# Shoulder exoskeleton with built-in measurement

**Who and why**
- We assess overhead work at customers' sites, and we build and repair our own instruments.
- We need a powered shoulder exoskeleton that carries part of the load of both arms. It must also show how well it fits, because a joint that misses the wearer's own shoulder rubs and tires.

**Support**
- 4 kg at each upper arm, from level up to 130° of lift
- Follows the arm at up to 180°/s
- Arm free from hanging to 130°, 80° out to the side, and 25° across the body at 130° of lift

**Fit**
- Shoulder joints 310 to 350 mm apart
- Back length adjustable by 60 mm, shoulder depth by 15 mm
- Upper-arm girth 280 to 360 mm
- Width and depth set without tools

**Measurement**
- On the right arm: how far the wearer's shoulder centre lies from the device's
- Follows ±15 mm of slip along the upper arm, readable to 0.5 mm
- Readings leave by wire

**Safety**
- The wearer can cut the support with one hand
- Support then fades over at least 0.4 s, and the arms move freely
- Loss of electric power has the same effect

**Limits**
- 6 kg at most, worn
- No more than 120 mm behind the wearer's back
- Dry workshops, 5 to 40 °C, with dust and sweat
- Sites supply compressed air at 8 bar through a 4 mm hose, but often no mains socket. Any battery lasts 6 h.

**Volume and cost**
- Five a year
- Parts for one unit under €4,000, and no money for moulds or press tools
- Wearing parts from stock, changed by our own technicians

The designer's answer:

**What the arm asks for**

I put the upper-arm support 175 mm from the lifting axis. There 4 kg asks 39.2 N × 0.1755 m = 6.9 N m. The moving arm, about 0.7 kg at 0.15 m, adds 1.0. So the drive must hold 7.9 N m level, and 6.1 N m at 130°, because the load falls with the sine of the lift.

At 180°/s, 7.9 N m is 25 W for each arm. A geared motor would have to hold that torque all day from a battery, and its gearing would resist the arm once switched off. A spring weighs little but cannot be cut by a button. The site has air, and a vented cylinder lets the arm move freely, so I choose air.

A stock round cylinder, 25 bore and 60 stroke, hangs inside the arm from a pin 212 mm out. It pushes on a crank pin 31 mm below the lifting axis, which uses 57 mm of the stroke. At level the lever is 30.7 mm. At 7 bar, less a tenth for the seals, the force is 491 mm² × 0.7 × 0.9 = 309 N, which gives 9.5 N m; 8 bar gives 10.9. A 20 bore would give only 7.0 N m at 8 bar. The lever shrinks to 16 mm at 146°, much as the load does, so a plain crank needs no cam. With the arm hanging, the cylinder is almost at dead centre and gives no lift, which is right for a resting arm.

**Putting the axes on the shoulder**

Two hinges cross at the shoulder centre: a vertical one for swing and a horizontal one for lift. A curved link joins them and passes outside the shoulder. More passive joints could follow the shoulder blade, but they would add mass and hide the misfit I am asked to measure. So the axes are set by hand and then stay put. Each side slides −13 to +15 mm in width and −4 to +16 mm in depth, each under one knurled screw.

The link is 7075, 25 × 19 mm in section, with pockets milled through it. At the swing hinge it forks over the depth bar. The lifting torque tilts that hinge: 7.9 N m over 20.7 mm between bush centres is 380 N on each plain bush. Two flanges of 1 mm and the 14.9 mm bar in a 17.2 mm jaw leave 0.3 mm of end play.

The lift joint turns on two flanged ball bearings, 8 × 16 × 5. The upper arm lies 77.5 mm inboard of the housing, so the payload also twists the joint by 3.0 N m. Together with the cylinder's push that makes about 230 N on the inner bearing. The housing is a 2 mm folded channel, open below, so that the cylinder drops in and comes out for service.

**Measuring the misfit**

If the right cuff may slide along the arm, its distance from the axes changes as the wearer's shoulder misses them. Two joint angles and this travel give points on a sphere round the real shoulder. A linear sensor would do, but a rack and an 18-tooth pinion of module 1 let one kind of hollow-shaft potentiometer serve all five places. A slip of ±20 mm turns the pinion 20/9 rad = ±127°, inside the sensor's 333°.

The payload hangs 62 mm to the side of the slide's rod. One rod would let the carriage roll, so a second lies 71 mm away and takes 34 N. Plain bushes would rub with about 0.15 × 86 N = 13 N, while the two centring springs give only 4.4 N at the end of travel. Hence three linear ball bushes. The left arm has a plain saddle. Both saddles can be set −8 to +18 mm along the arm and are clamped by two M4 screws.

**Getting the load to the hips**

Both arms held level bend the back by about 25 N m. A 4 mm plate 107 wide and 340 long would nod by 12° (ML/EI, with I = 570 mm⁴). A 25 mm square tube welded behind it brings this below half a degree. A milled knee carries the moment from the cross bar into the tube, past the plate's bend. The tube stays behind the plate, so it does not press on the wearer. A 20 mm post slides in it and carries the hip belt; an index plunger locks it at seven heights, 12 mm apart. Valves sit on the plate on both sides of the tube, board and battery bridge it, and a cloth cover with a zip closes over them.

**Letting go**

Each arm has a fill valve that vents when it loses power and a hold valve that opens. The stop button, on the belt's left front corner, cuts the supply to all four. At 180°/s a lowered arm pushes out 97 mm/s × 491 mm² = 48 cm³/s. A 0.7 mm orifice in the exhaust passes about 61, so it slows the fade without blocking the arm. A 0.5 mm orifice in the feed limits how fast an empty arm can fly up.

**Making five a year**

With no money for tools, none of our own pieces is moulded or stamped. Plates, the housing, labels and webbing are laser-cut; the metal joints are milled or turned; caps, cuffs and saddles are printed in PA12; the cloth cover is sewn. Milled corners get radii that a cutter can reach, and printed seats get 0.1 mm for glue. Width slide, depth bar, housing and pins are the same on both sides; of the metal parts, only upright, link and fork are mirrored. Cylinder, bearings, valves, buckles and sensors are stock parts. Against sweat, the pins at the swing and lift joints are stainless, and the cylinder's pivot pin is nickel-plated.

The air tube and the leads from the arm run together over the link and under the upright's head; the swing sensor's lead arches over it. All pass a padded clamp at the cross bar. They have slack for the moving joints.

The spine and back plate are built first, then the air and electric parts, then the hip part and straps. Each arm is finished on the bench and joins its shoulder by the depth screw. With the arm length 8 mm from its inner end, a cylinder comes out after its air tube, two clips and the pivot pin, then the stop guard and rubber ring at the crank pin's inner end, and the crank pin itself, which has a thread to pull it by.

**What holds and what does not**

*Payload:* met by calculation at middle settings: against 6.1 N m at 130°, 7 bar give 6.8, and 8 bar give 353 N × 21.9 mm = 7.7. With the arm length fully out 6.6 is asked, which takes 6.8 bar and leaves 1.2 bar for losses in hose and regulator; to be tested. If the right cuff then also slips 20 mm outward, 7.3 is asked. A crank pin 28 mm below the axis would miss that by 3 % at 8 bar; at 31 mm it takes 7.6 bar, which leaves 0.4 bar for losses; to be tested.

*Speed:* lowering is to be tested: the exhaust passes enough air, but the cylinder's front breathes through a 0.5 mm orifice, which drags on a fast arm. Raising a full load at 180°/s is missed. It takes 48 cm³/s at 6.8 bar absolute, or 20 normal litres a minute, and the feed orifice passes 17 at best. The support thins in a fast lift, which for now keeps a loose arm slow. Once the cuffs have the catch and switch named below, the feed and breather orifices must grow to 0.7 mm, which passes twice as much; to be tested, also with an empty cuff buckled shut, whose arm can then fly up faster.

*Movement:* lift to 146°, 92° out and 30° across at 130° of lift are met. With the arm level, the cuff meets the shoulder strap before 15° across. Hanging is missed on a broad chest: beside one of 290 mm the arm stands an estimated 7 to 12° out. Thinning the cuff's 7 mm wall would gain only 2°, so I ask the buyer: is that near enough to hanging?

*Fit:* spacing 304 to 360 mm, back length 72 mm and depth 20 mm are met. Width needs no tools. Depth misses that: its screw turns by hand, but needs a hexagon key to reach the 3 N m that keeps the joint shut under load. An M6 clamping lever must replace it: 67 N at 45 mm give 3 N m. The air tube and leads beside the screw must make way for it, and whether it parks clear of the neck and the raised arm is to be tried on a wearer. Girth, meant for 250 to 400 mm, is to be tested.

*Measurement:* ±20 mm of travel is met. Gear backlash is 0.16 mm by design; 0.5 mm overall is to be tested. Readings leave through a panel socket; the firmware that works out the misfit is still to be written.

*Stop and power loss:* both vent the cylinders, and the button takes one hand. The fade, estimated at 0.6 s, is to be tested. Free movement is missed in a fast lift: at 180°/s the cylinder's front pushes out 97 mm/s × 412 mm² = 40 cm³/s, and its 0.5 mm orifice passes about 31. The 0.7 mm one named above passes 61 and must replace it. Only the small orifice at the cylinder's front slows an arm let go with its cylinder full, so the user must vent before opening a cuff. Each buckle needs a catch that stays shut while its cylinder holds pressure, and a switch that keeps the valves off while it is open. In case the valves fail to vent, each cylinder's tube needs a hand slide valve within the other hand's reach, with the same 0.7 mm exhaust. How the catch is driven, how its air and the switch's lead reach the cuff, and where the hand valves sit are still to be worked out; until then neither safeguard is met.

*Size and mass:* 102 mm behind the back at the height knob, 108 with it pulled: met. Mass is estimated at 5 kg, to be weighed.

*Battery:* 11.1 V × 3.5 Ah / 5 W = 7.8 h, if the unit really averages that; to be tested.

*Environment:* dust, sweat and temperature are to be tested. The slide's rods and the crank pins are bare bearing steel and must be kept oiled.

*Cost:* no tooling is needed; the €4,000 is not costed.

*Wearing parts:* bearings, bushes, cylinders and buckles come from stock. Pads, straps, springs and the pinion are our own pieces, so the target is missed for those. Springs and pinion must become catalogue parts: a spring that works from 49 down to 9 mm with the same force, and an 18-tooth pinion for the 4 mm shaft, are still to be found; for pads and straps, will the buyer accept spares cut ahead and kept in store? Technicians can change a cylinder as described above, but the ball bushes are glued into the carriage and the pinion's bushes into their bracket, and a way to free them without harming either must be worked out.

The model below has none of these changes yet. Catch, switch, hand valves, orifices, lever, catalogue parts and removable bushes must be in it before release.

design.py (build123d, millimetres) builds the pieces and their assembly, and ends with product, the parts list, where each made piece names the folder of its shop programs. Its other words: bodies: what moves as one, the first standing still; joins: how the copies of a body hold; joints: a tree, each at 0 in the pose drawn; stops: copies that meet at the end of a range; loops: pins that close a linkage; couples: gears, screws, belts and cables; springs: their two ends; cables: drawn only; order: each copy with the way it comes from, and how far; show: about six seconds of the product at work; stands: false if it is held, hung or bolted down; mounted: what a wall, door or bench holds; carries: the load of its use; yearly: how many are made in a year; spec: the ratings, loads, sizes and flows of such a product; drives: what moves each axis; tools: tool points with their payload. Part 1 of 5:

FILE: design.py
import math
from functools import cache

from build123d import *


# Air-driven shoulder exoskeleton with a measuring slide on the right arm. The wearer faces +y.
RIGHT, LEFT = SIDES = (1, -1)
SHOULDER_X, SHOULDER_Z = 165, 476.8  # where the swing and lift axes cross
SWING = {RIGHT: 24, LEFT: 35}  # outward from straight ahead
LIFT = {RIGHT: 94, LEFT: 60}  # up from hanging
SWING_OUT, SWING_IN, LIFT_MAX = 92, 30, 146
LIFT_ACROSS = 125  # the swing has no interlock, but a lower cuff meets the shoulder strap and the wearer's chest before it has swung fully inward
WIDTH_RANGE, DEPTH_RANGE, LENGTH_RANGE = (-13, 15), (-4, 16), (-8, 18)
SLIDE_TRAVEL, HEIGHT_TRAVEL, HEIGHT_STEP = 20, 36, 12

# Fasteners; screws in metal are set with a removable thread locker
CLEAR = {2.5: 2.9, 3: 3.4, 4: 4.5, 5: 5.5, 6: 6.6}
CORE = {2.5: 2.05, 3: 2.5, 4: 3.3, 5: 4.2, 6: 5}
PITCH = {2.5: 0.45, 3: 0.5, 4: 0.7, 5: 0.8, 6: 1}
SINK = {2.5: 5.7, 3: 6.8, 4: 9.1}  # countersinks for ISO 10642
LEAD = 0.4  # lead-in chamfer of bores and pins
GLUE_PLAY = 0.1  # of glued seats in printed pieces
CENTRE_DEEP = 2  # centre holes of turned pins
INSERT_D, INSERT_L = 5, 5  # heat-set insert M4
POD_INSERT = (4, 5)  # heat-set insert M3
WASHER_T = 1.6  # ISO 7089 M6

# Back plate, from the corner pins' axis (upper part) and from the end of its bend (lower part)
CORNER_Y, CORNER_Z, BACK_LEAN = -72, 21, 24
PLATE_T, PLATE_Y, PLATE_W, PLATE_EDGE = 4, 15, 107, 0.4
BEND_Z, BEND_R, BEND = -22, 8, 18
PLATE_L, FLANGE_R, FLANGE_L = 339, 6, 46
WING = [(86, -8, 6), (86, 24, 4), (79, 33, 4)]
YOKE_T, YOKE_RISE = 3, 4.5
CROSS_L, CROSS_H, CROSS_Y, CROSS_R = 168, 20, -9, 3
CROSS_SCREWS, CROSS_THREAD = (-56, -32, 32, 56), 17
NOTCH_W, NOTCH_DEEP = 52, 13  # takes the spine's knee, with a cable way on each side
GRIP, GRIP_Z, GRIP_SCREW, GRIP_PAD = (57, 8, 2), -6.5, 5.5, (15, 8, 5)  # closes the cable ways and holds the leads
PANEL_T, PANEL_WAY, PANEL_SCREWS = 2, (84, -12), ((47.5, -15), (47.5, -32))  # the switches take a panel of 2.5 at most

# Cloth cover
CLOTH_T, COVER_DEEP = 1.5, 30
HOOD = [(46, 10), (66, 73, 22), (0, 88, 120)]
HOOD_LOW, HOOD_R = 26, 19
COLUMN = [(-30, -26, 60), (-50, -66, 60)]
COLUMN_TOP, COLUMN_R = 5, 16
BAND_W, BAND_END_W, BAND_EAR_W, BAND_LAP, BAND_BEND_R = 82, 60, 108, 12, 10
ZIP_Z, ZIP_TAPE, ZIP_COIL = (-335, -85), (24, 0.6), (6.5, 2.4)

# Spine and hip belt; the spine runs behind the plate, and only pads face the wearer
TUBE_W, TUBE_WALL, TUBE_Z, TUBE_BEVEL, TUBE_PLAY = 25, 2.3, (-367, -8), 55, 1
POST_W, POST_WALL, POST_Z = 20, 2, (-445, -215)
HEIGHT_SCREW_Z, HEIGHT_PIN_Z, HEIGHT_BOSS = -305, -372, (20, 18)  # the boss's side and length
PLUNGER_THREAD, PLUNGER_PIN, PLUNGER_STEM, PLUNGER_TRAVEL = (12, 1.5, 20), 6, 4, 6  # index plunger: diameter, pitch, length
KNEE_W, KNEE_SEAT, KNEE_LOW, KNEE_SCREWS, KNEE_BOLT_Z, KNEE_EDGE = 20, (-15, 12), -55, (-20, -44), 4, 0.8
BELT_Z, BELT_T, BELT_R, BELT_BACK, BELT_SIDE, BELT_FRONT = -417, 5, 80, 150, 45, 30
HIP_W, HIP_H, HIP_T, HIP_BOLTS, HIP_BLOCK, HIP_PAD_T = 150, 90, 4, (-18, 18), (10, 52), 10  # the block's thickness and length
BELT_SCREWS, BELT_RELIEF, HEAD_RELIEF = (56, 26), 11, 9
TAB_W, TAB_L, WEB_T, TAIL_WRAP = 38, 46.7, 1.2, 80
PAD_X, PAD_Z, PAD_T = (12, 52), (-290, -64), 12
YOKE_PAD, STRAP_PAD, THIN_PAD_T = [(24, -12, 5), (26, 8, 8), (48, 39, 6), (0, 48, 40)], (24, 38), 8

# Belt and shoulder straps hang on webbing that is box-stitched to their mesh; bars clamp both to the plates, over sleeves
ANCHOR_W, BELT_ANCHOR_L, STRAP_ANCHOR_L = 38, 88, 58
BELT_BAR, STRAP_BAR, CLAMP_BAR_T = (24, 72), (16, 36), 2
STRAP_SLEEVE, STRAP_SLEEVE_L, STRAP_HOLE = 7, 4, 7.5

# Shoulder straps and rib straps; a path is straights and bends (radius of the middle, degrees)
STRAP_T, STRAP_AT, STRAP_SLOPE, STRAP_EYE, STRAP_SCREW = 5, (35.5, -36.5), 24, 18, 10
STRAP_PATH = [30, (40, 22), 90, (48, 100), 70, (105, 58), 150]
STRAP_EDGES = [(0, -19, 19), (60, -22, 28), (135, -19, 48), (192, -9, 55), (260, -5, 49), (330, -8, 40), (395, 12, 62)]
STRAP_END = (80, 133)  # on the chest the straps run inboard of the raised arms
BINDING_W, BINDING_T, BINDING_SUNK, BINDING_START = 10, 1, 0.6, 60  # its seam draws the tape into the mesh
SEAM_AT, SEAM_W, SEAM_DEEP = 8, 1, 0.4
RIB_W, RIB_AT, RIB_EYE, RIB_BACK, RIB_R, RIB_TAIL, RIB_LEVEL = 25, (38, -312), 12, 44, (75, 30), 100, 40
LOCK_AT, LOCK_L, LOCK_W, LOCK_H, LOCK_BAR, LOCK_TAB_L = 518, 32, 32, 7, 13, 20  # ladder lock

# Control pod on the hip belt's left front corner, below the arms' reach: x runs toward the buckle
POD, POD_WALL, POD_TOP, POD_R = (76, 40, 32), 2.5, 2, 6
POD_SCREWS, POD_BOSS_D, POD_SCREW_SEAT = (32, 14.5), 8, (6, 6.5)  # the counterbore's diameter and depth
POD_BACK_T, POD_FLANGE, POD_STITCHES = 2.5, (6, 2), (9, 6, 1.6)  # the sewn flange's width and thickness; its holes' count, step in degrees and diameter
STOP_X, LEVEL_X, LEVEL_TAB, GLAND_Z = -14, 21, 7.8, 14
STOP_HOLE, LEVEL_HOLE, GLAND_HOLE = 16.2, 7.3, 12.3

# Width slide, from the corner pin's axis in the middle of the upright
UPRIGHT_X = 43  # inboard of the swing axis
SLIDE_X, SLIDE_H = (-79.5, 17.5), 28
CHANNEL_END, SLIDE_PLAY, SLIDE_EDGE = -21, 0.1, 2
WIDTH_KNOB_X, WIDTH_KNOB = -52.5, (6, 20, 24, 5)  # thread, length, head, height
CLIP_T, CLIP_Z, CLIP_PLAY = 3.5, (-19, 18), 0.2
CLIP_X = (CHANNEL_END + SLIDE_X[1]) / 2
CORNER_BUSH_L, CORNER_PIN_L, CORNER_BORE_L = 6, 35, 42
WIDTH_SCALE, DEPTH_SCALE, SCALE_T = (34, 7.5), (42, 14), 0.5
TICK_W, TICK_DEEP, TICK_START = 0.2, 0.3, 0.6

# Upright, from the corner pin's axis
UPRIGHT_W, UPRIGHT_T, UPRIGHT_LEAN, KINK, UPRIGHT_EDGE = 20, 18, 35, 16, 0.8
FOOT_L, FOOT_PLAY = 13.5, 0.05  # the foot goes on below its pin
HEAD_Z, HEAD_END = (56, 79), 96
RECESSES, RECESS_W, RECESS_DEEP = ((-3, 23), (29, 54)), 9, 2.5
GROOVE_H, GROOVE_DEEP, GROOVE_START = 15, 10, 53
DEPTH_KNOB = (6, 25, 24, 8)  # tightened to 3 N m by its hexagon socket, which keeps the joint shut up to 18 N m

# Depth bar and swing joint
BAR_Z, BAR_W, BAR_H, BAR_THREAD = 89, 25, 14.9, 17
PIN_D, PIN_PLAY, PIN_FLAT = 8, 0.03, 0.5
BUSH_D, BUSH_FLANGE = 10, 1
STUB_D, STUB_FLAT, STUB_L, STUB_FLAT_START = 4, 1.5, 7.3, 1  # D bore of the potentiometers

# Curved link, from the shoulder centre: x outward, y forward
LINK_W, LINK_X, LINK_TOP, LUG_LOW, TAIL_Z = 25, (48, 67), 102, 76, -38.5
SLOPE_OUT, SLOPE_IN = 124.5, 96.5  # x + z of the slanted faces
JAW_H, JAW_BACK = 17.2, 13  # the depth bar has 0.3 of end play between the bushes' flanges
POCKETS = [
    [(15.5, 102, 3.5), (36.3, 81.2, 4.5), (27.5, 72.5, 4.5), (15.5, 78.5, 4.5)],
    [(38.2, 79.3, 5), (52.5, 65, 5), (43.2, 55.7, 5), (29, 70, 5)],
    [(55, 62.5, 4.5), (64, 53.5, 8), (64, 36.5, 4), (51, 36.5, 4), (48, 55.5, 4.5)],
    [(50, 34, 4), (64, 34, 4), (64, 5.2, 4), (50, 5.2, 4)],
]
PIT_FIRST, PIT_STEP, PITS, PIT_D = (22.5, 98), 4.4, 10, 1.5
TAIL_R, LUG_R = (4, 12), 12
CRANK, CRANK_D, CRANK_PIN_L, CRANK_SUNK, CRANK_PRESS = (0, -31), 6, 26, 0.3, 0.02  # hardened dowel ISO 8735
BUFFER_D, BUFFER_X = 10, (42.5, 47.5)  # a polyurethane ring on the crank pin's free end cushions the lower stop
GUARD = [(-5, 6, 4), (8, 6, 6), (20, -16, 12), (20, -45, 14), (-5, -45, 6)]  # y, z: covers that stop on the wearer's side
GUARD_T, GUARD_GAP, GUARD_SOCKET, GUARD_THREAD = 2.5, 0.5, 8.4, 7
EYE_SLOT_W, EYE_SLOT_R, EYE_STEPS = 12.3, 4.2, ((-10.5, -6.5), (6.2, 4.6))  # room for the rod end: floor and top of each step

# Fork and housing, from the lift axis in the middle of the link: y along the arm
ARM_X = sum(LINK_X) / 2
ARM_W, ARM_Z, ARM_T, ARM_R = 32, (-10, 15.5), 2, 2
CHEEK_R, CHEEK_T, GAP_END, GAP_R = 12, 5, 50.5, 3.5
FORK_END, TENON_END, ARM_END = 55.5, 70, 224
ARM_TAIL = (243, 4.5)  # under the saddle the housing goes on with short legs: its end and their lower edge
ROD_WAY_W, ROD_WAY_TOP = 14, 6
REST_R, REST_FLARE = BUFFER_D / 2 + 0.1, 6  # the hanging arm rests on the crank pin's buffer in a round notch of its inner cheek
SIDE_SCREW_Y, SIDE_SCREW_Z, SIDE_THREAD, TOP_SCREW_Y = 62.5, (-4.5, 7), 10.5, 65
SPARE_HOLES = [(84, 2, 2), (129, 1.5, 3.5)]  # y, z, diameter
PIVOT, PIVOT_D = (212, -3), 6
CLIP_GROOVE = (5, 13.15, 0.75)  # DIN 6799 5: diameter, from the middle, width
BEARING_D, BEARING_W, BEARING_FLANGE, SHIM_T = 16, 5, 1.1, 0.4  # F688
BEARING_SEAT = BEARING_D - 0.01  # M7

# Air cylinder of the slim stock series DSNU-S, whose caps are no wider than its barrel; from its rear pivot along the rod
BORE, STROKE, BARREL_D, CAP_L = 25, 60, 26.5, 16
BODY_Z, NOSE_D, NOSE_L, EYE_W, EYE_BORE, ROD_D = (8, 112), 22, 22, 16, 8, 10
PORT_Z, PORT_SEAT, PORT_THREAD = (15, 104), BARREL_D / 2 - 1, (9.73, 0.907, 5)  # G1/8: diameter, pitch, length
ROD_END_GRIP, ROD_THREAD, JAM_NUT_H = 7.4, 14, 3.2  # the rod end is set so that the cylinder's cushion ends the lift
ELBOW_H, ELBOW_L, ELBOW_TURN = 8.5, 15, 35

# Sensors, from the seat of their cap; a potentiometer is at mid-travel when its flat faces -x
POT, SENSOR_R, SENSOR_W, SENSOR_T, SENSOR_Z = (12, 11, 2.1), 10.5, 17, 1, 5.4
SENSOR_FLOAT, SENSOR_PAD = 0.4, (6, 13.5, 1.2)  # a board floats on foam tape, so that its potentiometer is no bearing
WIRE_X, WIRE_PITCH, WIRE_Z, WINDOW_W = 8.2, 2.54, 3, 9
GROMMET_X, GROMMET_T = 10.75, 1.5
CAP_R, CAP_H, CAP_END, CAP_SCREW = 12.4, 8, 15.5, (10.5, 9)
JACKET_AT, JACKET_WAY, JACKET_EYE = (7, -20, 5), (-1, -0.45, 0.1), (7, 3)  # the swing lead's jacket ends bonded in an eye of its cap
LIFT_CAP_H, LIFT_CAP_END, LIFT_CAP_TAIL, LIFT_CAP_TURN = (6.2, 9), 18, 33, 90  # so turned, the lift's potentiometer is at mid-travel with the arm hanging
LIFT_CAP_SCREW, LIFT_CAP_PEG, PEG_D = (26, -2), (18, 6), 2.5

# Slide frame and carriage, from the shoulder centre: x outward, y along the arm
FRAME_Y, END_T, FRAME_X, FRAME_TOP, SKIRT_LOW = (94, 257), 7, (46, 78), 22.5, 9
LEGS_Y, LEG_W, LEG_BLEND, HOOK_T, SADDLE_PLAY = (105, 215), 9, 3, 3, 0.3
INNER_LEG_X, INNER_LEG_Y = 38, (130, 224)  # a wall behind the carriage carries the lower rod, and leans on the housing
KEEL_Z, KEEL_LUG_L, KEEL_L, CARRIAGE_GAP = -23.5, 12, 20, 1.5  # the wall's lower edge, its lugs, and the carriage's barrel between them
CLAMP_Y, SPARE_HOLE = (143, 218), (54.5, 156.5, 3.4)
STRIP_W, STRIP_T, STRIP_END = 16, 1.2, 8  # the clamp screws draw a nut strip up under the housing's roof
CLINCH_D, CLINCH_L, CLINCH_PLAY = 7.1, 6, 0.4  # its self-clinching standoffs M4
SLEEVE_FOOT, SLEEVE_NECK, SLEEVE_BORE, SLEEVE_SOCKET = (12, 5), 6.2, 4.2, (7.5, 3.3)  # steel sleeves take the screws' force past the plastic
KEEPER_DROP = 3.4  # a nut on the rear screw keeps it in the strip
GUIDE_D, GUIDE_OUT, PINION_BUSH_D = 5, 7, 5.5
BALL_BUSH, SEAT_D, SEAT_T, SEAT_SPIGOT = (10, 15), 12.5, 1.5, 2.5  # ball bushes lie behind the cream spring seats
UPPER_ROD, LOWER_ROD, ROD_FLOAT = (42.5, 39), (37, -32), 0.8
BOSS_R, CARRIAGE_R, CARRIAGE_L, END_EDGE = (7.5, 5), 7, 88, 0.8
CARRIAGE_Y = sum(FRAME_Y) / 2
FRAME_GAP = FRAME_Y[1] - FRAME_Y[0] - 2 * END_T
KEEL_GAP = KEEL_L + 2 * SEAT_T + 2 * SLIDE_TRAVEL
SPRING = dict(wire=0.5, outer=8.4, active_coils=10, free_length=51, fitted_length=(FRAME_GAP - CARRIAGE_L) / 2 - SEAT_T)
MODULE, TEETH, PRESSURE_ANGLE, BACKLASH = 1, 18, 20, 0.16
PINION_AT, PINION_Z, RACK_Z, RACK_TEETH = (60, 173), (10, 28.5), (33, 45), 23
BRACKET_W, POST_X, BRIDGE_Z, LUG_SCREWS = 20, (11, 16), (29.5, 33), ((-4, 14), (5, 14))
BUSH_SEAT_Z, MESH_FLOAT = 9, 1
POST_SLOT_W, POST_SLOT_Z = 7, (10, 27)
TIE_GROOVE_T, TIE_GROOVE_Z = 1, (POST_SLOT_Z[0], POST_SLOT_Z[0] + POST_SLOT_W / 2)  # round the post's front leg: it keeps the lead's tie off the pinion

# Cuff, from the middle of the wearer's arm: x toward the housing. It is drawn on an arm of 88 across, and closes on girths of 250 to 400.
# Beside a chest 290 wide a lowered arm stands 12 degrees out to the side, or 7 with the width slide out.
CUFF_AT, CUFF_L, CUFF_R, CUFF_T, LINER_T = (-20, CARRIAGE_Y, -1), 74, 46, 4, 3
CUFF_FACE, CUFF_PAD_Z, CUFF_SCREW_Y, CUFF_SCREW_Z = CUFF_R + CUFF_T, (-20, 17), 22, 5
CUFF_RIM, CUFF_BAR, CUFF_SLOT = 138, 6, 6  # degrees round to the rim, and of the strap's bar and slot beside it
BAND_KNEE, CUFF_WEB_W, CUFF_WEB_T = 12, 23, 1.2
CUFF_TAIL, CUFF_TAIL_R, CUFF_FOLD, BUCKLE_BAR = 130, 54, 35, 2.4
BUCKLE_W, BUCKLE_SPAN, BUCKLE_TUCK, BUCKLE_CAM, BUCKLE_KNOB = 29, (70, 120), 7, 11, 9
HOLDER_Y, PIN_WAY_D = (130, 228), 8  # the left arm's saddle, with a way for the pivot pin

# Inside the cover, on the lower plate: x, z. Board and battery bridge the spine
BOARD, BOARD_AT, BOARD_T, BOARD_HOLES, STANDOFF_H = (96, 78), -100, 1.6, (35.5, 20), 30
SENSOR_PLUGS, POD_PLUG = {"left lift": -19, "left swing": -7, "right swing": 9, "right lift": 21, "slide": 33}, -34
AIR_PLUGS, DATA_PLUG = {"left pressure": -40, "left valve": -27.5, "right valve": 27.5, "right pressure": 40}, 16
POWER_PLUGS = {"charge": -15, "battery": -5, "switch": 6.5}
JST, PLUG_OUT = {"XH": (2.5, 2.4, 11.5, 6.1), "PH": (2, 1.9, 7.6, 4.8)}, 3  # side entry: pitch, width beyond the pins' pitches, length, height
CONNECTORS = {  # series, pins and leads; only leads with the same pin-out share a kind of plug
    "Pod": ("XH", 5, ["pod"]),
    "Valve": ("XH", 4, ["right valve", "left valve"]),
    "Signal": ("XH", 3, [*SENSOR_PLUGS, "left pressure", "right pressure"]),
    "Power": ("XH", 2, ["battery"]),
    "Charge": ("PH", 4, ["charge"]),
    "Serial": ("PH", 3, ["data"]),
    "Switch": ("PH", 2, ["switch"]),
}
PLUG_KIND = {lead: kind for kind, (_, _, leads) in CONNECTORS.items() for lead in leads}
VALVE, VALVE_SCREWS, GAUGE, GAUGE_SCREWS, THROTTLE_L = (12, 60, 22), 16, (12, 24, 22), 6, 16
EXHAUST_H, EXHAUST_THREAD, SILENCER_L = 5, 4, 14  # M5
FEED_ORIFICE, EXHAUST_ORIFICE = 0.5, 0.7
AIR_X, AIR_H, VALVE_Z, HOLD_Z, GAUGE_Z, FITTING_L = 46, 15, -200, -120, -58, 5  # each arm's throttle, two valves and sensor lie in one line
REGULATOR, REGULATOR_AT, REGULATOR_SCREWS = (26, 34, 26), (-31, -296), 9
BATTERY, BATTERY_Z = (56, 68, 19), -216
ROCKER_AT, DATA_AT, JACK_AT, INLET_AT, RELIEF_AT = (28, -21), (29, -38), (-33, -38), (REGULATOR_AT[0], -21), (-17, -38)  # switch panel: x, y
ROCKER_HOLE, DATA_HOLE, JACK_HOLE, INLET_HOLE, RELIEF_HOLE = (19.4, 13), 12.2, 8.2, 12.2, (10, 9)  # the strain relief's: across, and over its flats
LEAD_D, TUBE_D, FLEX_D, WIRE_D = 4.6, 4, 3.2, 1.2

X, Y, Z = Vector(1, 0, 0), Vector(0, 1, 0), Vector(0, 0, 1)
CUT = Mode.SUBTRACT
ON_BASE = (Align.CENTER, Align.CENTER, Align.MIN)


def sin(degrees):
    return math.sin(math.radians(degrees))


def cos(degrees):
    return math.cos(math.radians(degrees))


def tan(degrees):
    return math.tan(math.radians(degrees))


def polar(radius, degrees, centre=(0, 0)):
    return centre[0] + radius * cos(degrees), centre[1] + radius * sin(degrees)


def both(size):
    return -size / 2, size / 2


def facing(at, way, x=None):
    return Location(Plane(at, x_dir=x, z_dir=way))


def block(x, y, z, mode=Mode.ADD):
    with Locations((min(x), min(y), min(z))):
        Box(*(abs(b - a) for a, b in (x, y, z)), align=Align.MIN, mode=mode)


def peg(at, way, d, length, mode=Mode.ADD):
    with Locations(facing(at, way)):
        Cylinder(d / 2, length, align=ON_BASE, mode=mode)


def hole(at, way, d, depth, mouth=0):
    """A hole, countersunk at 90 degrees to the mouth's diameter."""
    peg(at, way, d, depth, CUT)
    if mouth:
        with Locations(facing(at, way)):
            Cone(mouth / 2, d / 2, (mouth - d) / 2, align=ON_BASE, mode=CUT)


def centre_hole(at, way):
    with Locations(facing(at, way)):
        Cone(CENTRE_DEEP * tan(30), 0, CENTRE_DEEP, align=ON_BASE, mode=CUT)


def outline(*corners):
    """A polygon through corners (x, y) or (x, y, radius), as a sketch."""
    ends = []
    for before, corner, after in zip(corners[-1:] + corners[:-1], corners, corners[1:] + corners[:1]):
        at, radius = Vector(corner[:2]), corner[2] if len(corner) > 2 else 0
        a, b = ((Vector(p[:2]) - at).normalized() for p in (before, after))
        half = a.get_angle(b) / 2
        ends.append((at + a * radius / tan(half), at + (a + b).normalized() * radius * (1 / sin(half) - 1), at + b * radius / tan(half)) if radius else (at,))
    with BuildSketch() as sketch:
        with BuildLine():
            for here, there in zip(ends, ends[1:] + ends[:1]):
                if len(here) > 1:
                    ThreePointArc(*here)
                if (there[0] - here[-1]).length > 1e-6:
                    Line(here[-1], there[0])
        make_face()
    face = sketch.face()
    return Sketch([face if face.normal_at().Z > 0 else -face])


def symmetric(*half):
    """The corners of an outline, from those right of x = 0."""
    return [*half, *((-c[0], *c[1:]) for c in reversed(half) if c[0])]


def tangent(point, centre, radius, hand):
    """Where a line from the point touches a circle."""
    dx, dy = point[0] - centre[0], point[1] - centre[1]
    return polar(radius, math.degrees(math.atan2(dy, dx) + hand * math.acos(radius / math.hypot(dx, dy))), centre)


def sector(radii, span):
    with BuildSketch() as sketch:
        with BuildLine():
            for radius in radii:
                CenterArc((0, 0), radius, span[0], span[1] - span[0])
            for angle in span:
                Line(*(polar(radius, angle) for radius in radii))
        make_face()
    face = sketch.face()
    return Sketch([face if face.normal_at().Z > 0 else -face])


def mirrored(piece, plane=Plane.YZ):
    with BuildPart() as twin:
        add(piece)
        mirror(about=plane, mode=Mode.REPLACE)
    return twin.part


# Straps and pads are cut flat along x, and bent toward +z; a negative angle bends them the other way.
def step_length(step):
    return step[0] * math.radians(abs(step[1])) if isinstance(step, tuple) else step


def path_length(path):
    return sum(map(step_length, path))


def station(path, s, thickness):
    """The frame on the underside of a bent strap, at s along its middle."""
    frame = Pos(0, 0, thickness / 2)
    for step in path:
        run = min(s, step_length(step))
        if isinstance(step, tuple):
            radius = math.copysign(step[0], step[1])
            frame *= Pos(0, 0, radius) * Rot(0, -math.degrees(run / radius), 0) * Pos(0, 0, -radius)
        else:
            frame *= Pos(run, 0, 0)
        s -= run
    return frame * Pos(0, 0, -thickness / 2)


def edges_at(rows, s):
    """A strap's two edges at s, on smooth curves through its rows (s, y0, y1)."""
    k = min(max(sum(row[0] <= s for row in rows) - 1, 0), len(rows) - 2)
    a, b, before, after = rows[k], rows[k + 1], rows[max(k - 1, 0)], rows[min(k + 2, len(rows) - 1)]
    h = b[0] - a[0]
    t = (s - a[0]) / h
    return [(1 + 2 * t) * (1 - t) ** 2 * a[i] + t * t * (3 - 2 * t) * b[i] + h * t * (1 - t) * ((1 - t) * (b[i] - before[i]) / (b[0] - before[0]) - t * (after[i] - a[i]) / (after[0] - a[0])) for i in (1, 2)]


def swept(path, rows, thickness, step):
    """What lies between a strap's edges, a little thicker and longer than the strap."""
    length, sections = rows[-1][0], []
    for k in range((count := round(length / step)) + 1):
        s = length * k / count
        (y0, y1), x = edges_at(rows, s), 0.02 * ((k == count) - (k == 0))
        sections.append(station(path, s, thickness) * Wire.make_polygon([(x, y0, -1), (x, y1, -1), (x, y1, thickness + 1), (x, y0, thickness + 1)]))
    return Solid.make_loft(sections)


def strap(path, rows, thickness, step=12):
    with BuildPart() as band:
        add(rolled(path, 2 * max(abs(y) for row in rows for y in row[1:]) + 10, thickness))
        add(swept(path, rows, thickness, step), mode=Mode.INTERSECT)
    return band.part


def rolled(path, width, thickness):
    """A strip of one width."""
    with BuildPart() as strip:
        with BuildSketch(Plane.XZ):
            for k, step in enumerate(path):
                frame = station(path, path_length(path[:k]), thickness)
                ahead = way_in(frame, X)
                with Locations(Location((frame.position.X, frame.position.Z), math.degrees(math.atan2(ahead.Z, ahead.X)))):
                    if isinstance(step, tuple):
                        way = math.copysign(1, step[1])
                        add(Pos(0, way * step[0] + thickness / 2) * sector([step[0] + t for t in both(thickness)], sorted((-90 * way, step[1] - 90 * way))))
                    elif step:
                        Rectangle(step, thickness, align=Align.MIN)
        extrude(amount=width / 2, both=True)
    return strip.part


def arc(radius, length):
    return radius, math.degrees(length / radius)


def tailed(path, rows, thickness, tail, step):
    """A strap that runs on from its last row at one width."""
    _, y0, y1 = rows[-1]
    with BuildPart() as band:
        add(strap(path, rows, thickness, step))
        add(rolled(tail, y1 - y0, thickness).moved(station(path, path_length(path), thickness) * Pos(0, (y0 + y1) / 2, 0)))
    return band.part


def spot(frame, *point):
    return (frame * Pos(*point)).position


def way_in(frame, way):
    return spot(frame, *way) - frame.position


# Frames
BACK = Pos(0, CORNER_Y, SHOULDER_Z + CORNER_Z) * Rot(-BACK_LEAN, 0, 0)
BEND_END = Pos(0, PLATE_Y + PLATE_T + BEND_R, BEND_Z) * Rot(BEND, 0, 0) * Pos(0, -PLATE_T - BEND_R, 0)
LOWER = BACK * BEND_END
UPPER_FACE = BEND_END.inverse() * facing((0, PLATE_Y + PLATE_T, 0), -Y, X)  # front face of the upper plate, from the end of its bend
FLANGE_Z = -PLATE_L - FLANGE_R - PLATE_T
CORNER = {s: BACK * Pos(s * (SHOULDER_X - UPRIGHT_X), 0, 0) for s in SIDES}
UPRIGHT = {s: CORNER[s] * Rot(BACK_LEAN, 0, 0) for s in SIDES}
CENTRE = {s: Pos(s * SHOULDER_X, 0, SHOULDER_Z) for s in SIDES}
LINK = {s: CENTRE[s] * Rot(0, 0, -s * SWING[s]) for s in SIDES}
ARM = {s: LINK[s] * Rot(LIFT[s] - 90, 0, 0) for s in SIDES}
HOUSING = {s: ARM[s] * Pos(s * ARM_X, 0, 0) for s in SIDES}
FLIP = {RIGHT: Rot(0, 0, 0), LEFT: Rot(0, 180, 0)}
REACH = {s: spot(Rot(90 - LIFT[s], 0, 0), 0, *CRANK) - Vector(0, *PIVOT) for s in SIDES}  # rear pivot to crank pin
CLOSED_L = (spot(Rot(90 - LIFT_MAX, 0, 0), 0, *CRANK) - Vector(0, *PIVOT)).length - STROKE
CYLINDER = {s: HOUSING[s] * facing((0, *PIVOT), REACH[s], -X) for s in SIDES}
ELBOW = {s: CYLINDER[s] * facing((0, PORT_SEAT, PORT_Z[0]), Y, Z) * Rot(0, 0, -s * ELBOW_TURN) for s in SIDES}
SWING_SENSOR = {s: LINK[s] * facing((0, 0, LINK_TOP), Z, s * X) for s in SIDES}
LIFT_CAP = {s: HOUSING[s] * facing((s * ARM_W / 2, 0, 0), s * X, Y) for s in SIDES}
LIFT_SENSOR = {s: LIFT_CAP[s] * Rot(0, 0, s * LIFT_CAP_TURN) for s in SIDES}
SLIDE_SENSOR = ARM[RIGHT] * Pos(*PINION_AT, FRAME_TOP)
CUFF = {s: ARM[s] * Pos(s * CUFF_AT[0], *CUFF_AT[1:]) * Rot(0, 0, 90 - 90 * s) for s in SIDES}
STRAP = {s: LOWER * Pos(s * STRAP_AT[0], PLATE_T + WEB_T, STRAP_AT[1]) * Rot(0, s * STRAP_SLOPE, 0) * facing((0, 0, -STRAP_EYE), Y, Z) for s in SIDES}
RIB = {s: LOWER * facing((s * (RIB_AT[0] - RIB_EYE), PLATE_T, RIB_AT[1]), Y, s * X) for s in SIDES}
PANEL = LOWER * facing((0, 0, 0), -Y, X)  # rear face of the lower plate: x across, y up
BOARD_FRAME = PANEL * Pos(0, BOARD_AT, STANDOFF_H)
SPINE_Y = -TUBE_W / 2
HIP_Y = SPINE_Y + POST_W / 2 + HIP_BLOCK[0]
HIP_FACE_Y = HIP_Y + HIP_T
BELT_Y = HIP_FACE_Y + WEB_T
BELT_FRONT_Y = BELT_Y + BELT_T + 2 * BELT_R + BELT_SIDE
SLANT = Pos(0, KINK * sin(BACK_LEAN), KINK * cos(BACK_LEAN)) * Rot(-UPRIGHT_LEAN, 0, 0)  # along the upright, from its kink
FOOT_UP = Vector(0, sin(BACK_LEAN), cos(BACK_LEAN))
GROOVE_Z = BAR_Z - CORNER_Z
CUFF_SEAT_X = CUFF_AT[0] + CUFF_FACE + CUFF_WEB_T

STRAP_ROWS = [*STRAP_EDGES, (path_length(STRAP_PATH), *STRAP_END)]
STRAP_SEATS = [STRAP[s] * Pos(STRAP_EYE, k * STRAP_SCREW, -WEB_T) for s in SIDES for k in SIDES]
STRAP_ANCHOR_PATH = [STRAP_PATH[0], STRAP_BEND := (STRAP_PATH[1][0] + (STRAP_T + WEB_T) / 2, STRAP_PATH[1][1]), STRAP_ANCHOR_L - STRAP_PATH[0] - step_length(STRAP_BEND)]

# The rib strap rises to the ladder lock on the shoulder strap, turns round its bar and comes back as a tail.
LOCK_SPOT = spot(LOWER.inverse() * STRAP[RIGHT] * station(STRAP_PATH, LOCK_AT, STRAP_T), 0, sum(edges_at(STRAP_ROWS, LOCK_AT)) / 2 + LOCK_BAR, 0)
LOCK_LOOP = LOCK_H / 2 - WEB_T
RIB_FRONT = RIB_AT[0] - RIB_EYE + RIB_BACK + RIB_R[0] - RIB_R[1] - LOCK_SPOT.X
RIB_PATH = [RIB_BACK, (RIB_R[0], 90), LOCK_SPOT.Y - PLATE_T - sum(RIB_R), (RIB_R[1], 90), RIB_FRONT]
RIB_TURN = [(LOCK_LOOP, -180), RIB_FRONT, (RIB_R[1] + 2 * LOCK_LOOP, -90)]
RIB_TAIL_PATH = [*RIB_TURN, RIB_TAIL - path_length(RIB_TURN[1:])]
RIB_L = path_length(RIB_PATH)
LOCK = {s: LOWER * facing((s * LOCK_SPOT.X, LOCK_SPOT.Y, LOCK_SPOT.Z), Y, -s * X) for s in SIDES}
LOCK_TAB_PATH = [LOCK_TAB_L, ((LOCK_H - WEB_T) / 2, 180), LOCK_TAB_L / 2]
TAB_PATH = [TAB_L, ((BELT_T + WEB_T) / 2, 180), TAB_L]
BELT_STRAP_PATH = [*TAB_PATH, (BELT_R + (BELT_T + WEB_T) / 2, TAIL_WRAP)]
RIB_ROWS = [(s, *(y - share * (LOCK_SPOT.Z - RIB_AT[1]) for y in both(RIB_W))) for s, share in
            ((0, 0), (2 * RIB_EYE, 0), (RIB_L / 4, 0.2), (RIB_L / 2, 0.6), (RIB_L - 2 * RIB_LEVEL, 0.93), (RIB_L - RIB_LEVEL, 1), (RIB_L - RIB_LEVEL / 2, 1), (RIB_L, 1))]
BELT_PATH = [BELT_FRONT, (BELT_R, 90), BELT_SIDE, (BELT_R, 90), BELT_BACK, (BELT_R, 90), BELT_SIDE, (BELT_R, 90), BELT_FRONT]
BELT = LOWER * facing((BELT_FRONT - BELT_BACK / 2, BELT_FRONT_Y, BELT_Z), -Y, -X)
POD_FRAME = BELT * station(BELT_PATH, BELT_FRONT + step_length(BELT_PATH[1]) / 2, BELT_T) * facing((0, 0, -POD_BACK_T), -Z, -X)
HIP_PAD_R = BELT_R - (BELT_T + HIP_PAD_T) / 2
HIP_PAD_PATH = [BELT_SIDE, (HIP_PAD_R, 90), BELT_BACK, (HIP_PAD_R, 90), BELT_SIDE]
HIP_PAD_ROWS = [(path_length(HIP_PAD_PATH) * k / 4, *both(w)) for k, w in enumerate((68, 86, 94, 86, 68))]
BELT_ROWS = [(path_length(BELT_PATH) * k / 6, *both(w)) for k, w in enumerate((50, 72, 94, 100, 94, 72, 50))]
BAND_LEAD = (COVER_DEEP + PLATE_T + BEND_R + CLOTH_T / 2 - BAND_BEND_R) * tan(BEND / 2)
COVER_BAND_PATH = [HOOD_LOW + BAND_LAP - BEND_Z + BAND_LEAD, (BAND_BEND_R, BEND), BAND_LAP]

# The inner cuff strap is sewn round the shell's bar and round the buckle's; its folds are drawn open
INNER_R, SHELL_LOOP, BUCKLE_LOOP = CUFF_R - CUFF_WEB_T / 2, (CUFF_T + CUFF_WEB_T) / 2, (BUCKLE_BAR + CUFF_WEB_T) / 2
BAR_ANGLE = 360 - CUFF_RIM + CUFF_BAR
INNER_PATH = [arc(INNER_R + 2 * SHELL_LOOP, -CUFF_FOLD), (SHELL_LOOP, -180), (INNER_R, BAR_ANGLE - BUCKLE_SPAN[1] + BUCKLE_TUCK), (BUCKLE_LOOP, -180), arc(INNER_R + 2 * BUCKLE_LOOP, -CUFF_FOLD)]
INNER_START = Rot(0, -BAR_ANGLE, 0) * facing((CUFF_R + CUFF_T, 0, 0), X, Z) * station(INNER_PATH, step_length(INNER_PATH[0]), CUFF_WEB_T).inverse()

# The outer one leaves the shell upright, turns at its knee and runs under the buckle's cam; its tail lies over the inner strap.
BAND_R = INNER_R + 2 * BUCKLE_LOOP + CUFF_WEB_T + 0.2
BUCKLE_R = (INNER_R - CUFF_WEB_T / 2, BAND_R + 1.5 * CUFF_WEB_T)
KNEE_AT = (CUFF_FACE + CUFF_WEB_T / 2 - BAND_KNEE, CUFF_PAD_Z[1])
KNEE_TURN = math.degrees(math.atan2(KNEE_AT[1], KNEE_AT[0]) + math.acos((BAND_R - BAND_KNEE) / math.hypot(*KNEE_AT)))
OUTER_PATH = [CUFF_PAD_Z[1] - CUFF_PAD_Z[0], (BAND_KNEE, KNEE_TURN), math.sqrt(math.hypot(*KNEE_AT) ** 2 - (BAND_R - BAND_KNEE) ** 2), (BAND_R, BUCKLE_SPAN[1] - KNEE_TURN)]
OUTER_TAIL_PATH = [arc(CUFF_TAIL_R, CUFF_TAIL)]
OUTER_L, OUTER_FORK = path_length(OUTER_PATH), path_length(OUTER_PATH[:3]) - 4
OUTER_EYE, OUTER_MOUTH = CUFF_SCREW_Z - CUFF_PAD_Z[0], OUTER_L - step_length((BAND_R, BUCKLE_SPAN[1] - BUCKLE_SPAN[0]))
OUTER_ROWS = [(0, *both(CUFF_L)), (OUTER_EYE, *both(CUFF_L - 6)), *[(s, *both(CUFF_WEB_W + more)) for s, more in ((OUTER_MOUTH - 4, 3), (OUTER_MOUTH + 8, 0), (OUTER_MOUTH + 20, 0), (OUTER_L, 0))]]
OUTER_NOTCH = [(0, *both(CUFF_L - 2 * CUFF_WEB_W)), (OUTER_EYE, *both(22)), (OUTER_FORK, *both(1.2))]
LINER_PATH = [CUFF_PAD_Z[1], (CUFF_R - LINER_T / 2, CUFF_RIM - CUFF_BAR - CUFF_SLOT - 1)]


def on_panel(at):
    return LOWER * facing((*at, FLANGE_Z - PANEL_T), -Z, X)


# ---------------------------------------------------------------- back unit
def hood_outline():
    return outline(*symmetric(*HOOD))


def plate_outline():
    """The upper part of the back plate, in its own plane."""
    with BuildSketch() as sketch:
        add(outline(*symmetric((PLATE_W / 2, BEND_Z), (PLATE_W / 2, BEND_Z + 6, 2), *WING, (45, 39))))
        add(hood_outline())
    return sketch.sketch


BOARD_POSTS = [(sx * BOARD_HOLES[0], BOARD_AT + sz * BOARD_HOLES[1]) for sx in SIDES for sz in SIDES]
BATTERY_POSTS = [(s * BOARD_HOLES[0], BATTERY_Z) for s in SIDES]
AIR_TAPS = [(s * AIR_X, z + k * step) for z, step in ((VALVE_Z, VALVE_SCREWS), (HOLD_Z, VALVE_SCREWS), (GAUGE_Z, GAUGE_SCREWS)) for s in SIDES for k in SIDES]
REGULATOR_TAPS = [(REGULATOR_AT[0] + k * REGULATOR_SCREWS, REGULATOR_AT[1] + k * REGULATOR_SCREWS) for k in SIDES]
STRAP_TAPS = [polar(k * STRAP_SCREW, -STRAP_SLOPE, STRAP_AT) for k in SIDES]
TUBE_WAY = TUBE_W + 2 * TUBE_PLAY


def plate_taps():
    """Tapped holes of the lower plate: x, z, thread."""
    return [*[(*at, 3) for at in BOARD_POSTS + BATTERY_POSTS + AIR_TAPS + REGULATOR_TAPS], *[(s * x, z, 4) for s in SIDES for x, z in (*STRAP_TAPS, RIB_AT)]]


def panel_screws():
    return [(s * x, y) for s in SIDES for x, y in PANEL_SCREWS]


def cross_holes():
    """Holes over the cross bar: its four screws, and room for the tip of the knee's bolt."""
    with BuildSketch() as sketch:
        with Locations((0, KNEE_BOLT_Z)):
            Circle(CLEAR[6] / 2)
        with Locations(*[(x, 0) for x in CROSS_SCREWS]):
            Circle(CLEAR[5] / 2)
    return sketch.sketch


def flange_outline():
    """Two arms that carry the switch panel."""
    x, y = PANEL_WAY[0] / 2, PANEL_WAY[1]
    return outline(*symmetric((PLATE_W / 2, -FLANGE_R), (PLATE_W / 2, 4 - FLANGE_L, 10), (x, 4 - FLANGE_L, 1), (x, y, 3)))


def relief_outline(play=0):
    with BuildSketch() as sketch:
        Circle((RELIEF_HOLE[0] - play) / 2)
        Rectangle(RELIEF_HOLE[1] - play, 2 * RELIEF_HOLE[0], mode=Mode.INTERSECT)
    return sketch.sketch


def make_switch_panel():
    with BuildPart() as panel:
        with BuildSketch():
            add(outline(*symmetric((TUBE_WAY / 2, -TUBE_W - TUBE_PLAY, 2), (TUBE_WAY / 2, -FLANGE_R, 1), (PLATE_W / 2, -FLANGE_R, 3), (PLATE_W / 2, -FLANGE_L - 2, COLUMN_R))))
            for at, d in [(DATA_AT, DATA_HOLE), (JACK_AT, JACK_HOLE), (INLET_AT, INLET_HOLE), *[(at, CLEAR[3]) for at in panel_screws()]]:
                with Locations(at):
                    Circle(d / 2, mode=CUT)
            with Locations(ROCKER_AT):
                Rectangle(*ROCKER_HOLE, mode=CUT)
            with Locations(RELIEF_AT):
                add(relief_outline(), mode=CUT)
        extrude(amount=PANEL_T)
    return panel.part


def upper_plate():
    """Above the bend its rim lies open to the hand, and is chamfered on both faces."""
    with BuildPart() as plate:
        extrude(plate_outline(), amount=PLATE_T, dir=Z)
        chamfer([e for e in plate.edges().filter_by(Plane.XY) if e.center().Y > BEND_Z + PLATE_EDGE], PLATE_EDGE)
        extrude(cross_holes(), amount=PLATE_T, mode=CUT)
    return plate.part


def make_back_plate():
    """Built from the end of its upper bend, with the lower part upright."""
    with BuildPart() as plate:
        block(both(PLATE_W), (0, PLATE_T), (-PLATE_L, 0))
        with BuildSketch(Plane.YZ):
            with Locations((PLATE_T + BEND_R, 0)):
                add(sector((BEND_R, BEND_R + PLATE_T), (180 - BEND, 180)))
            with Locations((-FLANGE_R, -PLATE_L)):
                add(sector((FLANGE_R, FLANGE_R + PLATE_T), (-90, 0)))
        extrude(amount=PLATE_W / 2, both=True)
        add(upper_plate().moved(UPPER_FACE))
        with BuildSketch(Plane.XY.offset(FLANGE_Z)):
            add(flange_outline())
        extrude(amount=PLATE_T)
        block(both(TUBE_WAY), (-FLANGE_L, PLATE_T), (FLANGE_Z, -PLATE_L), CUT)
        for x, z, d in plate_taps():
            hole((x, 0, z), Y, d, PLATE_T)
        for at in panel_screws():
            hole((*at, FLANGE_Z), Z, 3, PLATE_T)
    return plate.part


def make_yoke():
    with BuildPart() as yoke:
        with BuildSketch():
            add(outline(*symmetric((PLATE_W / 2, -14, 6), *[(x, z + YOKE_RISE * (z > 0), r) for x, z, r in WING], (0, 53, 40))))
            add(cross_holes(), mode=CUT)
        extrude(amount=YOKE_T)
    return yoke.part


def make_yoke_pad():
    with BuildPart() as pad:
        extrude(outline(*symmetric(*YOKE_PAD)), amount=THIN_PAD_T)
    return pad.part


KNOB_X = SHOULDER_X - UPRIGHT_X + WIDTH_KNOB_X
CABLE_WAY_X = (KNEE_W + NOTCH_W) / 4


def make_cross_bar():
    with BuildPart() as bar:
        with BuildSketch(Plane.XZ.offset(-PLATE_Y)):
            RectangleRounded(CROSS_L, CROSS_H, CROSS_R)
        extrude(amount=PLATE_Y - CROSS_Y)
        block(both(NOTCH_W), (CROSS_Y, CROSS_Y + NOTCH_DEEP), both(CROSS_H), CUT)
        hole((0, PLATE_Y, KNEE_BOLT_Z), -Y, 6, PLATE_Y - CROSS_Y)
        for x, y, way, d in [*[(x, PLATE_Y, -Y, 5) for x in CROSS_SCREWS], *[(s * KNOB_X, CROSS_Y, Y, 6) for s in SIDES]]:
            hole((x, y, 0), way, d, CROSS_THREAD)
            hole((x, y, 0), way, CORE[d], PLATE_Y - CROSS_Y)
    return bar.part


def make_cable_clamp():
    with BuildPart() as clamp:
        with BuildSketch():
            RectangleRounded(*GRIP[:2], 3)
            with Locations(*[(s * GRIP_SCREW, 0) for s in SIDES]):
                Circle(CLEAR[3] / 2, mode=CUT)
        extrude(amount=GRIP[2])
    return clamp.part


def make_cable_pad():
    with BuildPart() as pad:
        block(both(GRIP_PAD[0]), both(GRIP_PAD[1]), (0, GRIP_PAD[2]))
    return pad.part


KNEE_HEAD = BEND_END.inverse() * facing((0, CROSS_Y, 0), -Y, X)  # its rear face, flush with the cross bar's; y runs upward
KNEE_THREAD = 15


def knee_outline():
    on_head = lambda z, deep, r: (*tuple(spot(KNEE_HEAD, 0, z, -deep))[1:], r)
    (rear, front), (low, high) = (SPINE_Y + y for y in both(POST_W)), KNEE_SEAT
    return outline((rear, KNEE_LOW, 2), (front, KNEE_LOW, 2), (front, TUBE_Z[1] + 6, 10), on_head(low, NOTCH_DEEP, 8), on_head(high, NOTCH_DEEP, 2), on_head(high, 0, 2), on_head(low, 0, 10), (rear, TUBE_Z[1] + 12, 10))


def make_spine_knee():
    """Leads the arms' moment from the cross bar into the spine tube, behind the plate's bend"""
    with BuildPart() as knee:
        with BuildSketch(Plane.YZ):
            add(knee_outline())
        extrude(amount=KNEE_W / 2, both=True)
        chamfer(knee.edges().group_by(Axis.X)[0] + knee.edges().group_by(Axis.X)[-1], KNEE_EDGE)
        for at, d in [((0, KNEE_BOLT_Z), CLEAR[6]), *[((s * GRIP_SCREW, GRIP_Z), 3) for s in SIDES]]:
            hole(spot(KNEE_HEAD, *at, 0), way_in(KNEE_HEAD, -Z), d, NOTCH_DEEP)
        for z in KNEE_SCREWS:
            hole((0, SPINE_Y - POST_W / 2, z), Y, 5, KNEE_THREAD)
            hole((0, SPINE_Y - POST_W / 2, z), Y, CORE[5], POST_W)
    return knee.part

def hood_form(inset=0):
    """The hood's shape before it is trimmed; it rises along z from the back plate."""
    with BuildPart() as form:
        with BuildSketch(Plane.XY.offset(-5)):
            add(outline(*symmetric((HOOD[0][0] - (HOOD[1][0] - HOOD[0][0]) / 2, HOOD[0][1] - (HOOD[1][1] - HOOD[0][1]) / 2, 22), *HOOD[1:])))
            if inset:
                offset(amount=-inset)
        extrude(amount=COVER_DEEP + 5 - inset)
        fillet(form.edges().group_by(Axis.Z)[-1], HOOD_R - inset)
    return form.part


def make_cover_hood():
    with BuildPart() as hood:
        add(hood_form())
        add(hood_form(CLOTH_T), mode=CUT)
        block(both(200), (HOOD_LOW, 200), (0, 100), Mode.INTERSECT)
    return hood.part


def column_form(inset=0):
    """The column's shape before it is trimmed; it rises along z from the back plate."""
    with BuildPart() as form:
        with BuildSketch(Plane.YZ):
            add(outline((20, -20), (20, COVER_DEEP), *[(z, -y, r) for y, z, r in COLUMN], (FLANGE_Z - 20, -COLUMN[-1][0]), (FLANGE_Z - 20, -20)))
            if inset:
                offset(amount=-inset, kind=Kind.INTERSECTION)
        extrude(amount=PLATE_W / 2 + CLOTH_T - inset, both=True)
        fillet([e for e in form.edges() if e.bounding_box().min.Z > 0 and e.bounding_box().size.X < 1], COLUMN_R - inset)
    return form.part


def make_cover_column():
    with BuildPart() as column:
        add(column_form())
        add(column_form(CLOTH_T), mode=CUT)
        block(both(200), (FLANGE_Z, COLUMN_TOP), (-PLATE_T, 100), Mode.INTERSECT)
    return column.part


def cover_band_outline():
    """The flat blank; its ears pass under the width slides."""
    length, ear = path_length(COVER_BAND_PATH), HOOD_LOW + BAND_LAP + SLIDE_H / 2 + 1
    half = [(0, BAND_END_W / 2, 3), (18, BAND_W / 2, 12), (ear, BAND_W / 2, 2), (ear, BAND_EAR_W / 2, 2), (length, BAND_EAR_W / 2, 10)]
    return outline(*half, *[(x, -y, r) for x, y, r in reversed(half)])


def make_cover_band():
    """Joins hood and column across the cross bar, between the two width slides."""
    flat, _, tail = COVER_BAND_PATH
    length = path_length(COVER_BAND_PATH)
    with BuildPart() as band:
        add(rolled([0, COVER_BAND_PATH[1]], BAND_EAR_W, CLOTH_T).moved(Pos(flat, 0, 0)))
        for start, run in ((0, flat), (length - tail, tail)):
            with BuildSketch(Plane(station(COVER_BAND_PATH, start, CLOTH_T) * Pos(-start, 0, 0))):
                add(cover_band_outline())
                with Locations((start + run / 2, 0)):
                    Rectangle(run, 2 * BAND_EAR_W, mode=Mode.INTERSECT)
            extrude(amount=CLOTH_T)
    return band.part


def square_tube(width, wall, z):
    with BuildSketch() as section:
        RectangleRounded(width, width, wall + 0.5)
        RectangleRounded(width - 2 * wall, width - 2 * wall, 0.5, mode=CUT)
    return Pos(0, 0, z[0]) * section.sketch


TUBE_HOLES = [(HEIGHT_PIN_Z, PLUNGER_THREAD[0] + 0.5), *[(z, CLEAR[5]) for z in KNEE_SCREWS]]  # in its rear wall


def make_spine_tube():
    """Its foot is bevelled: the rear wall carries the height boss, and the hip block rises in front."""
    rise = TUBE_W * tan(TUBE_BEVEL)
    with BuildPart() as tube:
        extrude(square_tube(TUBE_W, TUBE_WALL, (TUBE_Z[0] - rise,)), amount=TUBE_Z[1] - TUBE_Z[0] + rise)
        with BuildSketch(Plane.YZ):
            add(outline((-TUBE_W, TUBE_Z[0] - rise), (TUBE_W, TUBE_Z[0] - rise), (TUBE_W, TUBE_Z[0] + rise)))
        extrude(amount=TUBE_W, both=True, mode=CUT)
        hole((TUBE_W / 2, 0, HEIGHT_SCREW_Z), -X, 4, TUBE_WALL)  # for the screw that keeps the post from dropping out, tightened to 0.5 N m
        for z, d in TUBE_HOLES:
            hole((0, -TUBE_W / 2, z), Y, d, TUBE_WALL)
    return tube.part


def make_height_boss():
    """Carries the index plunger on the tube's rear."""
    side, length = HEIGHT_BOSS
    with BuildPart() as boss:
        block(both(side), both(side), (0, length))
        hole((0, 0, 0), Z, PLUNGER_THREAD[0], length)
    return boss.part


HEIGHT_SLOT = (2 * HEIGHT_TRAVEL + 4, 4.5)
HEIGHT_HOLES, HEIGHT_HOLE_D = [HEIGHT_PIN_Z + z for z in range(-HEIGHT_TRAVEL, HEIGHT_TRAVEL + 1, HEIGHT_STEP)], PLUNGER_PIN + 0.1


def make_spine_post():
    with BuildPart() as post:
        extrude(square_tube(POST_W, POST_WALL, POST_Z), amount=POST_Z[1] - POST_Z[0])
        with BuildSketch(Plane.YZ.offset(POST_W / 2)), Locations((0, HEIGHT_SCREW_Z)):
            SlotOverall(*HEIGHT_SLOT, rotation=90)
        extrude(amount=-POST_WALL, mode=CUT)
        for z in HEIGHT_HOLES:
            hole((0, -POST_W / 2, z), Y, HEIGHT_HOLE_D, POST_WALL)
    return post.part


def make_hip_block():
    """Brings the hip plate out in front of the back plate."""
    with BuildPart() as spacer:
        block(both(POST_W), (0, HIP_BLOCK[0]), both(HIP_BLOCK[1]))
        for z in HIP_BOLTS:
            hole((0, 0, z), Y, 5, HIP_BLOCK[0])
    return spacer.part


BELT_EYES = [(sx * BELT_SCREWS[0], sz * BELT_SCREWS[1]) for sx in SIDES for sz in SIDES]
BELT_HOLES = [*[((0, z), BELT_RELIEF) for z in HIP_BOLTS], *[(at, STRAP_HOLE) for at in BELT_EYES]]  # room for the bolts' heads, and the eyes for its own screws
HIP_PAD_HOLES = [(at, HEAD_RELIEF) for at in BELT_EYES]


def hip_plate_outline():
    with BuildSketch() as sketch:
        RectangleRounded(HIP_W, HIP_H, 15)
        with Locations(*[(0, z) for z in HIP_BOLTS]):
            Circle(CLEAR[5] / 2, mode=CUT)
    return sketch.sketch


def make_hip_plate():
    with BuildPart() as plate:
        extrude(hip_plate_outline(), amount=HIP_T)
        for at in BELT_EYES:
            hole((*at, 0), Z, 4, HIP_T)
    return plate.part


def hip_band(path, rows, thickness, holes):
    middle = station(path, path_length(path) / 2, thickness)
    with BuildPart() as band:
        add(strap(path, rows, thickness))
        for at, d in holes:
            hole(spot(middle, *at, -1), way_in(middle, Z), d, thickness + 2)
    return band.part


def make_hip_belt():
    return hip_band(BELT_PATH, BELT_ROWS, BELT_T, BELT_HOLES)


def make_hip_pad():
    return hip_band(HIP_PAD_PATH, HIP_PAD_ROWS, HIP_PAD_T, HIP_PAD_HOLES)


def eyed_strip(size, corner, step, d, thickness):
    """A flat piece with a hole at each side of its middle."""
    with BuildPart() as strip:
        with BuildSketch():
            RectangleRounded(*size, corner)
            with GridLocations(0, 2 * step, 1, 2):
                Circle(d / 2, mode=CUT)
        extrude(amount=thickness)
    return strip.part


def make_belt_anchor():
    return eyed_strip((ANCHOR_W, BELT_ANCHOR_L), 1, BELT_SCREWS[1], STRAP_HOLE, WEB_T)


def make_belt_bar():
    return eyed_strip(BELT_BAR, 6, BELT_SCREWS[1], CLEAR[4], CLAMP_BAR_T)


def make_strap_anchor():
    with BuildPart() as anchor:
        add(rolled(STRAP_ANCHOR_PATH, ANCHOR_W, WEB_T))
        for k in SIDES:
            hole((STRAP_EYE, k * STRAP_SCREW, 0), Z, STRAP_HOLE, WEB_T)
    return anchor.part


def make_strap_bar():
    return eyed_strip(STRAP_BAR, 4, STRAP_SCREW, CLEAR[4], CLAMP_BAR_T)


def make_belt_tab():
    """A loop through the buckle, sewn to both faces of the belt."""
    return rolled(TAB_PATH, TAB_W, WEB_T)


def make_belt_strap():
    """Sewn inside the belt; its tail runs through the buckle's plug and sets the girth."""
    return rolled(BELT_STRAP_PATH, TAB_W, WEB_T)


def make_lock_tab():
    return rolled(LOCK_TAB_PATH, RIB_W, WEB_T)


def make_back_pad():
    with BuildPart() as pad:
        with BuildSketch():
            RectangleRounded(PAD_X[1] - PAD_X[0], PAD_Z[1] - PAD_Z[0], 14)
        extrude(amount=PAD_T)
    return pad.part


def make_strap_pad():
    """Covers a shoulder strap's bar, round its screws."""
    return eyed_strip(STRAP_PAD, 5, STRAP_SCREW, HEAD_RELIEF, THIN_PAD_T)


@cache
def make_shoulder_strap_right():
    with BuildPart() as band:
        add(strap(STRAP_PATH, STRAP_ROWS, STRAP_T))
        for k in SIDES:
            hole((STRAP_EYE, k * STRAP_SCREW, -1), Z, STRAP_HOLE, STRAP_T + 2)
    return band.part


def make_shoulder_strap_left():
    return mirrored(make_shoulder_strap_right(), Plane.XZ)


def make_binding(side, edge):
    """Tape folded round a shoulder strap's inner (0) or outer (1) edge."""
    inward, proud, length, sections = 1 - 2 * edge, BINDING_T - BINDING_SUNK, STRAP_ROWS[-1][0] - BINDING_START, []
    seam = [(SEAM_AT + SEAM_W / 2, -proud), (SEAM_AT, SEAM_DEEP - proud), (SEAM_AT - SEAM_W / 2, -proud)]
    half = [(BINDING_W, BINDING_SUNK), (BINDING_W, -proud), *seam, (0, -proud), (-BINDING_T, BINDING_T)]
    fold = [(0, BINDING_SUNK), *half, *[(y, STRAP_T - z) for y, z in reversed(half)], (0, STRAP_T - BINDING_SUNK)]
    for k in range((count := round(length / 12)) + 1):
        s = BINDING_START + length * k / count
        sections.append(station(STRAP_PATH, s, STRAP_T) * Wire.make_polygon([(0, side * (edges_at(STRAP_ROWS, s)[edge] + inward * y), z) for y, z in fold]))
    with BuildPart() as tape:
        add(Solid.make_loft(sections))
    return tape.part


POD_EYES = [(sx * POD_SCREWS[0], sy * POD_SCREWS[1]) for sx in SIDES for sy in SIDES]


def make_control_pod():
    """Open toward its back, which closes it."""
    length, width, height = POD
    with BuildPart() as pod:
        with BuildSketch():
            RectangleRounded(length, width, POD_R)
        extrude(amount=height)
        fillet(pod.edges().group_by(Axis.Z)[-1], POD_TOP)
        with BuildSketch():
            RectangleRounded(length - 2 * POD_WALL, width - 2 * POD_WALL, POD_R - POD_WALL)
        extrude(amount=height - POD_TOP, mode=CUT)
        for at in POD_EYES:
            peg((*at, 0), Z, POD_BOSS_D, height - POD_TOP)
            hole((*at, 0), Z, CLEAR[3], height)
            hole((*at, height), -Z, *POD_SCREW_SEAT)
        for at, d in (((STOP_X, 0), STOP_HOLE), ((LEVEL_X, 0), LEVEL_HOLE), ((LEVEL_X, LEVEL_TAB), 3)):
            hole((*at, height), -Z, d, POD_TOP)
        hole((-length / 2, 0, GLAND_Z), X, GLAND_HOLE, POD_WALL)
    return pod.part


def make_pod_back():
    """A saddle for the belt's curve, sewn on by its two flanges."""
    (length, width, _), (flange, thick), (count, step, d) = POD, POD_FLANGE, POD_STITCHES
    belt_r = BELT_R + BELT_T / 2
    axis, half = Pos(0, 0, -POD_BACK_T - belt_r), (count + 1) * step / 2
    with BuildPart() as back:
        with BuildSketch():
            RectangleRounded(length, width, POD_R)
        extrude(amount=-length / 4)
        with BuildSketch(Plane(axis * Plane.XZ.location)):
            add(sector((belt_r - 1, belt_r + thick), (90 - half, 90 + half)))
        extrude(amount=width / 2 + flange, both=True)
        peg(spot(axis, 0, -width, 0), Y, 2 * belt_r, 2 * width, CUT)
        for k in range(count):
            turned = axis * Rot(0, (k - (count - 1) / 2) * step, 0)
            for side in SIDES:
                hole(spot(turned, 0, side * (width + flange) / 2, belt_r - 1), way_in(turned, Z), d, thick + 2)
        for at in POD_EYES:
            hole((*at, 0), -Z, POD_INSERT[0], POD_INSERT[1] + 1)
    return back.part
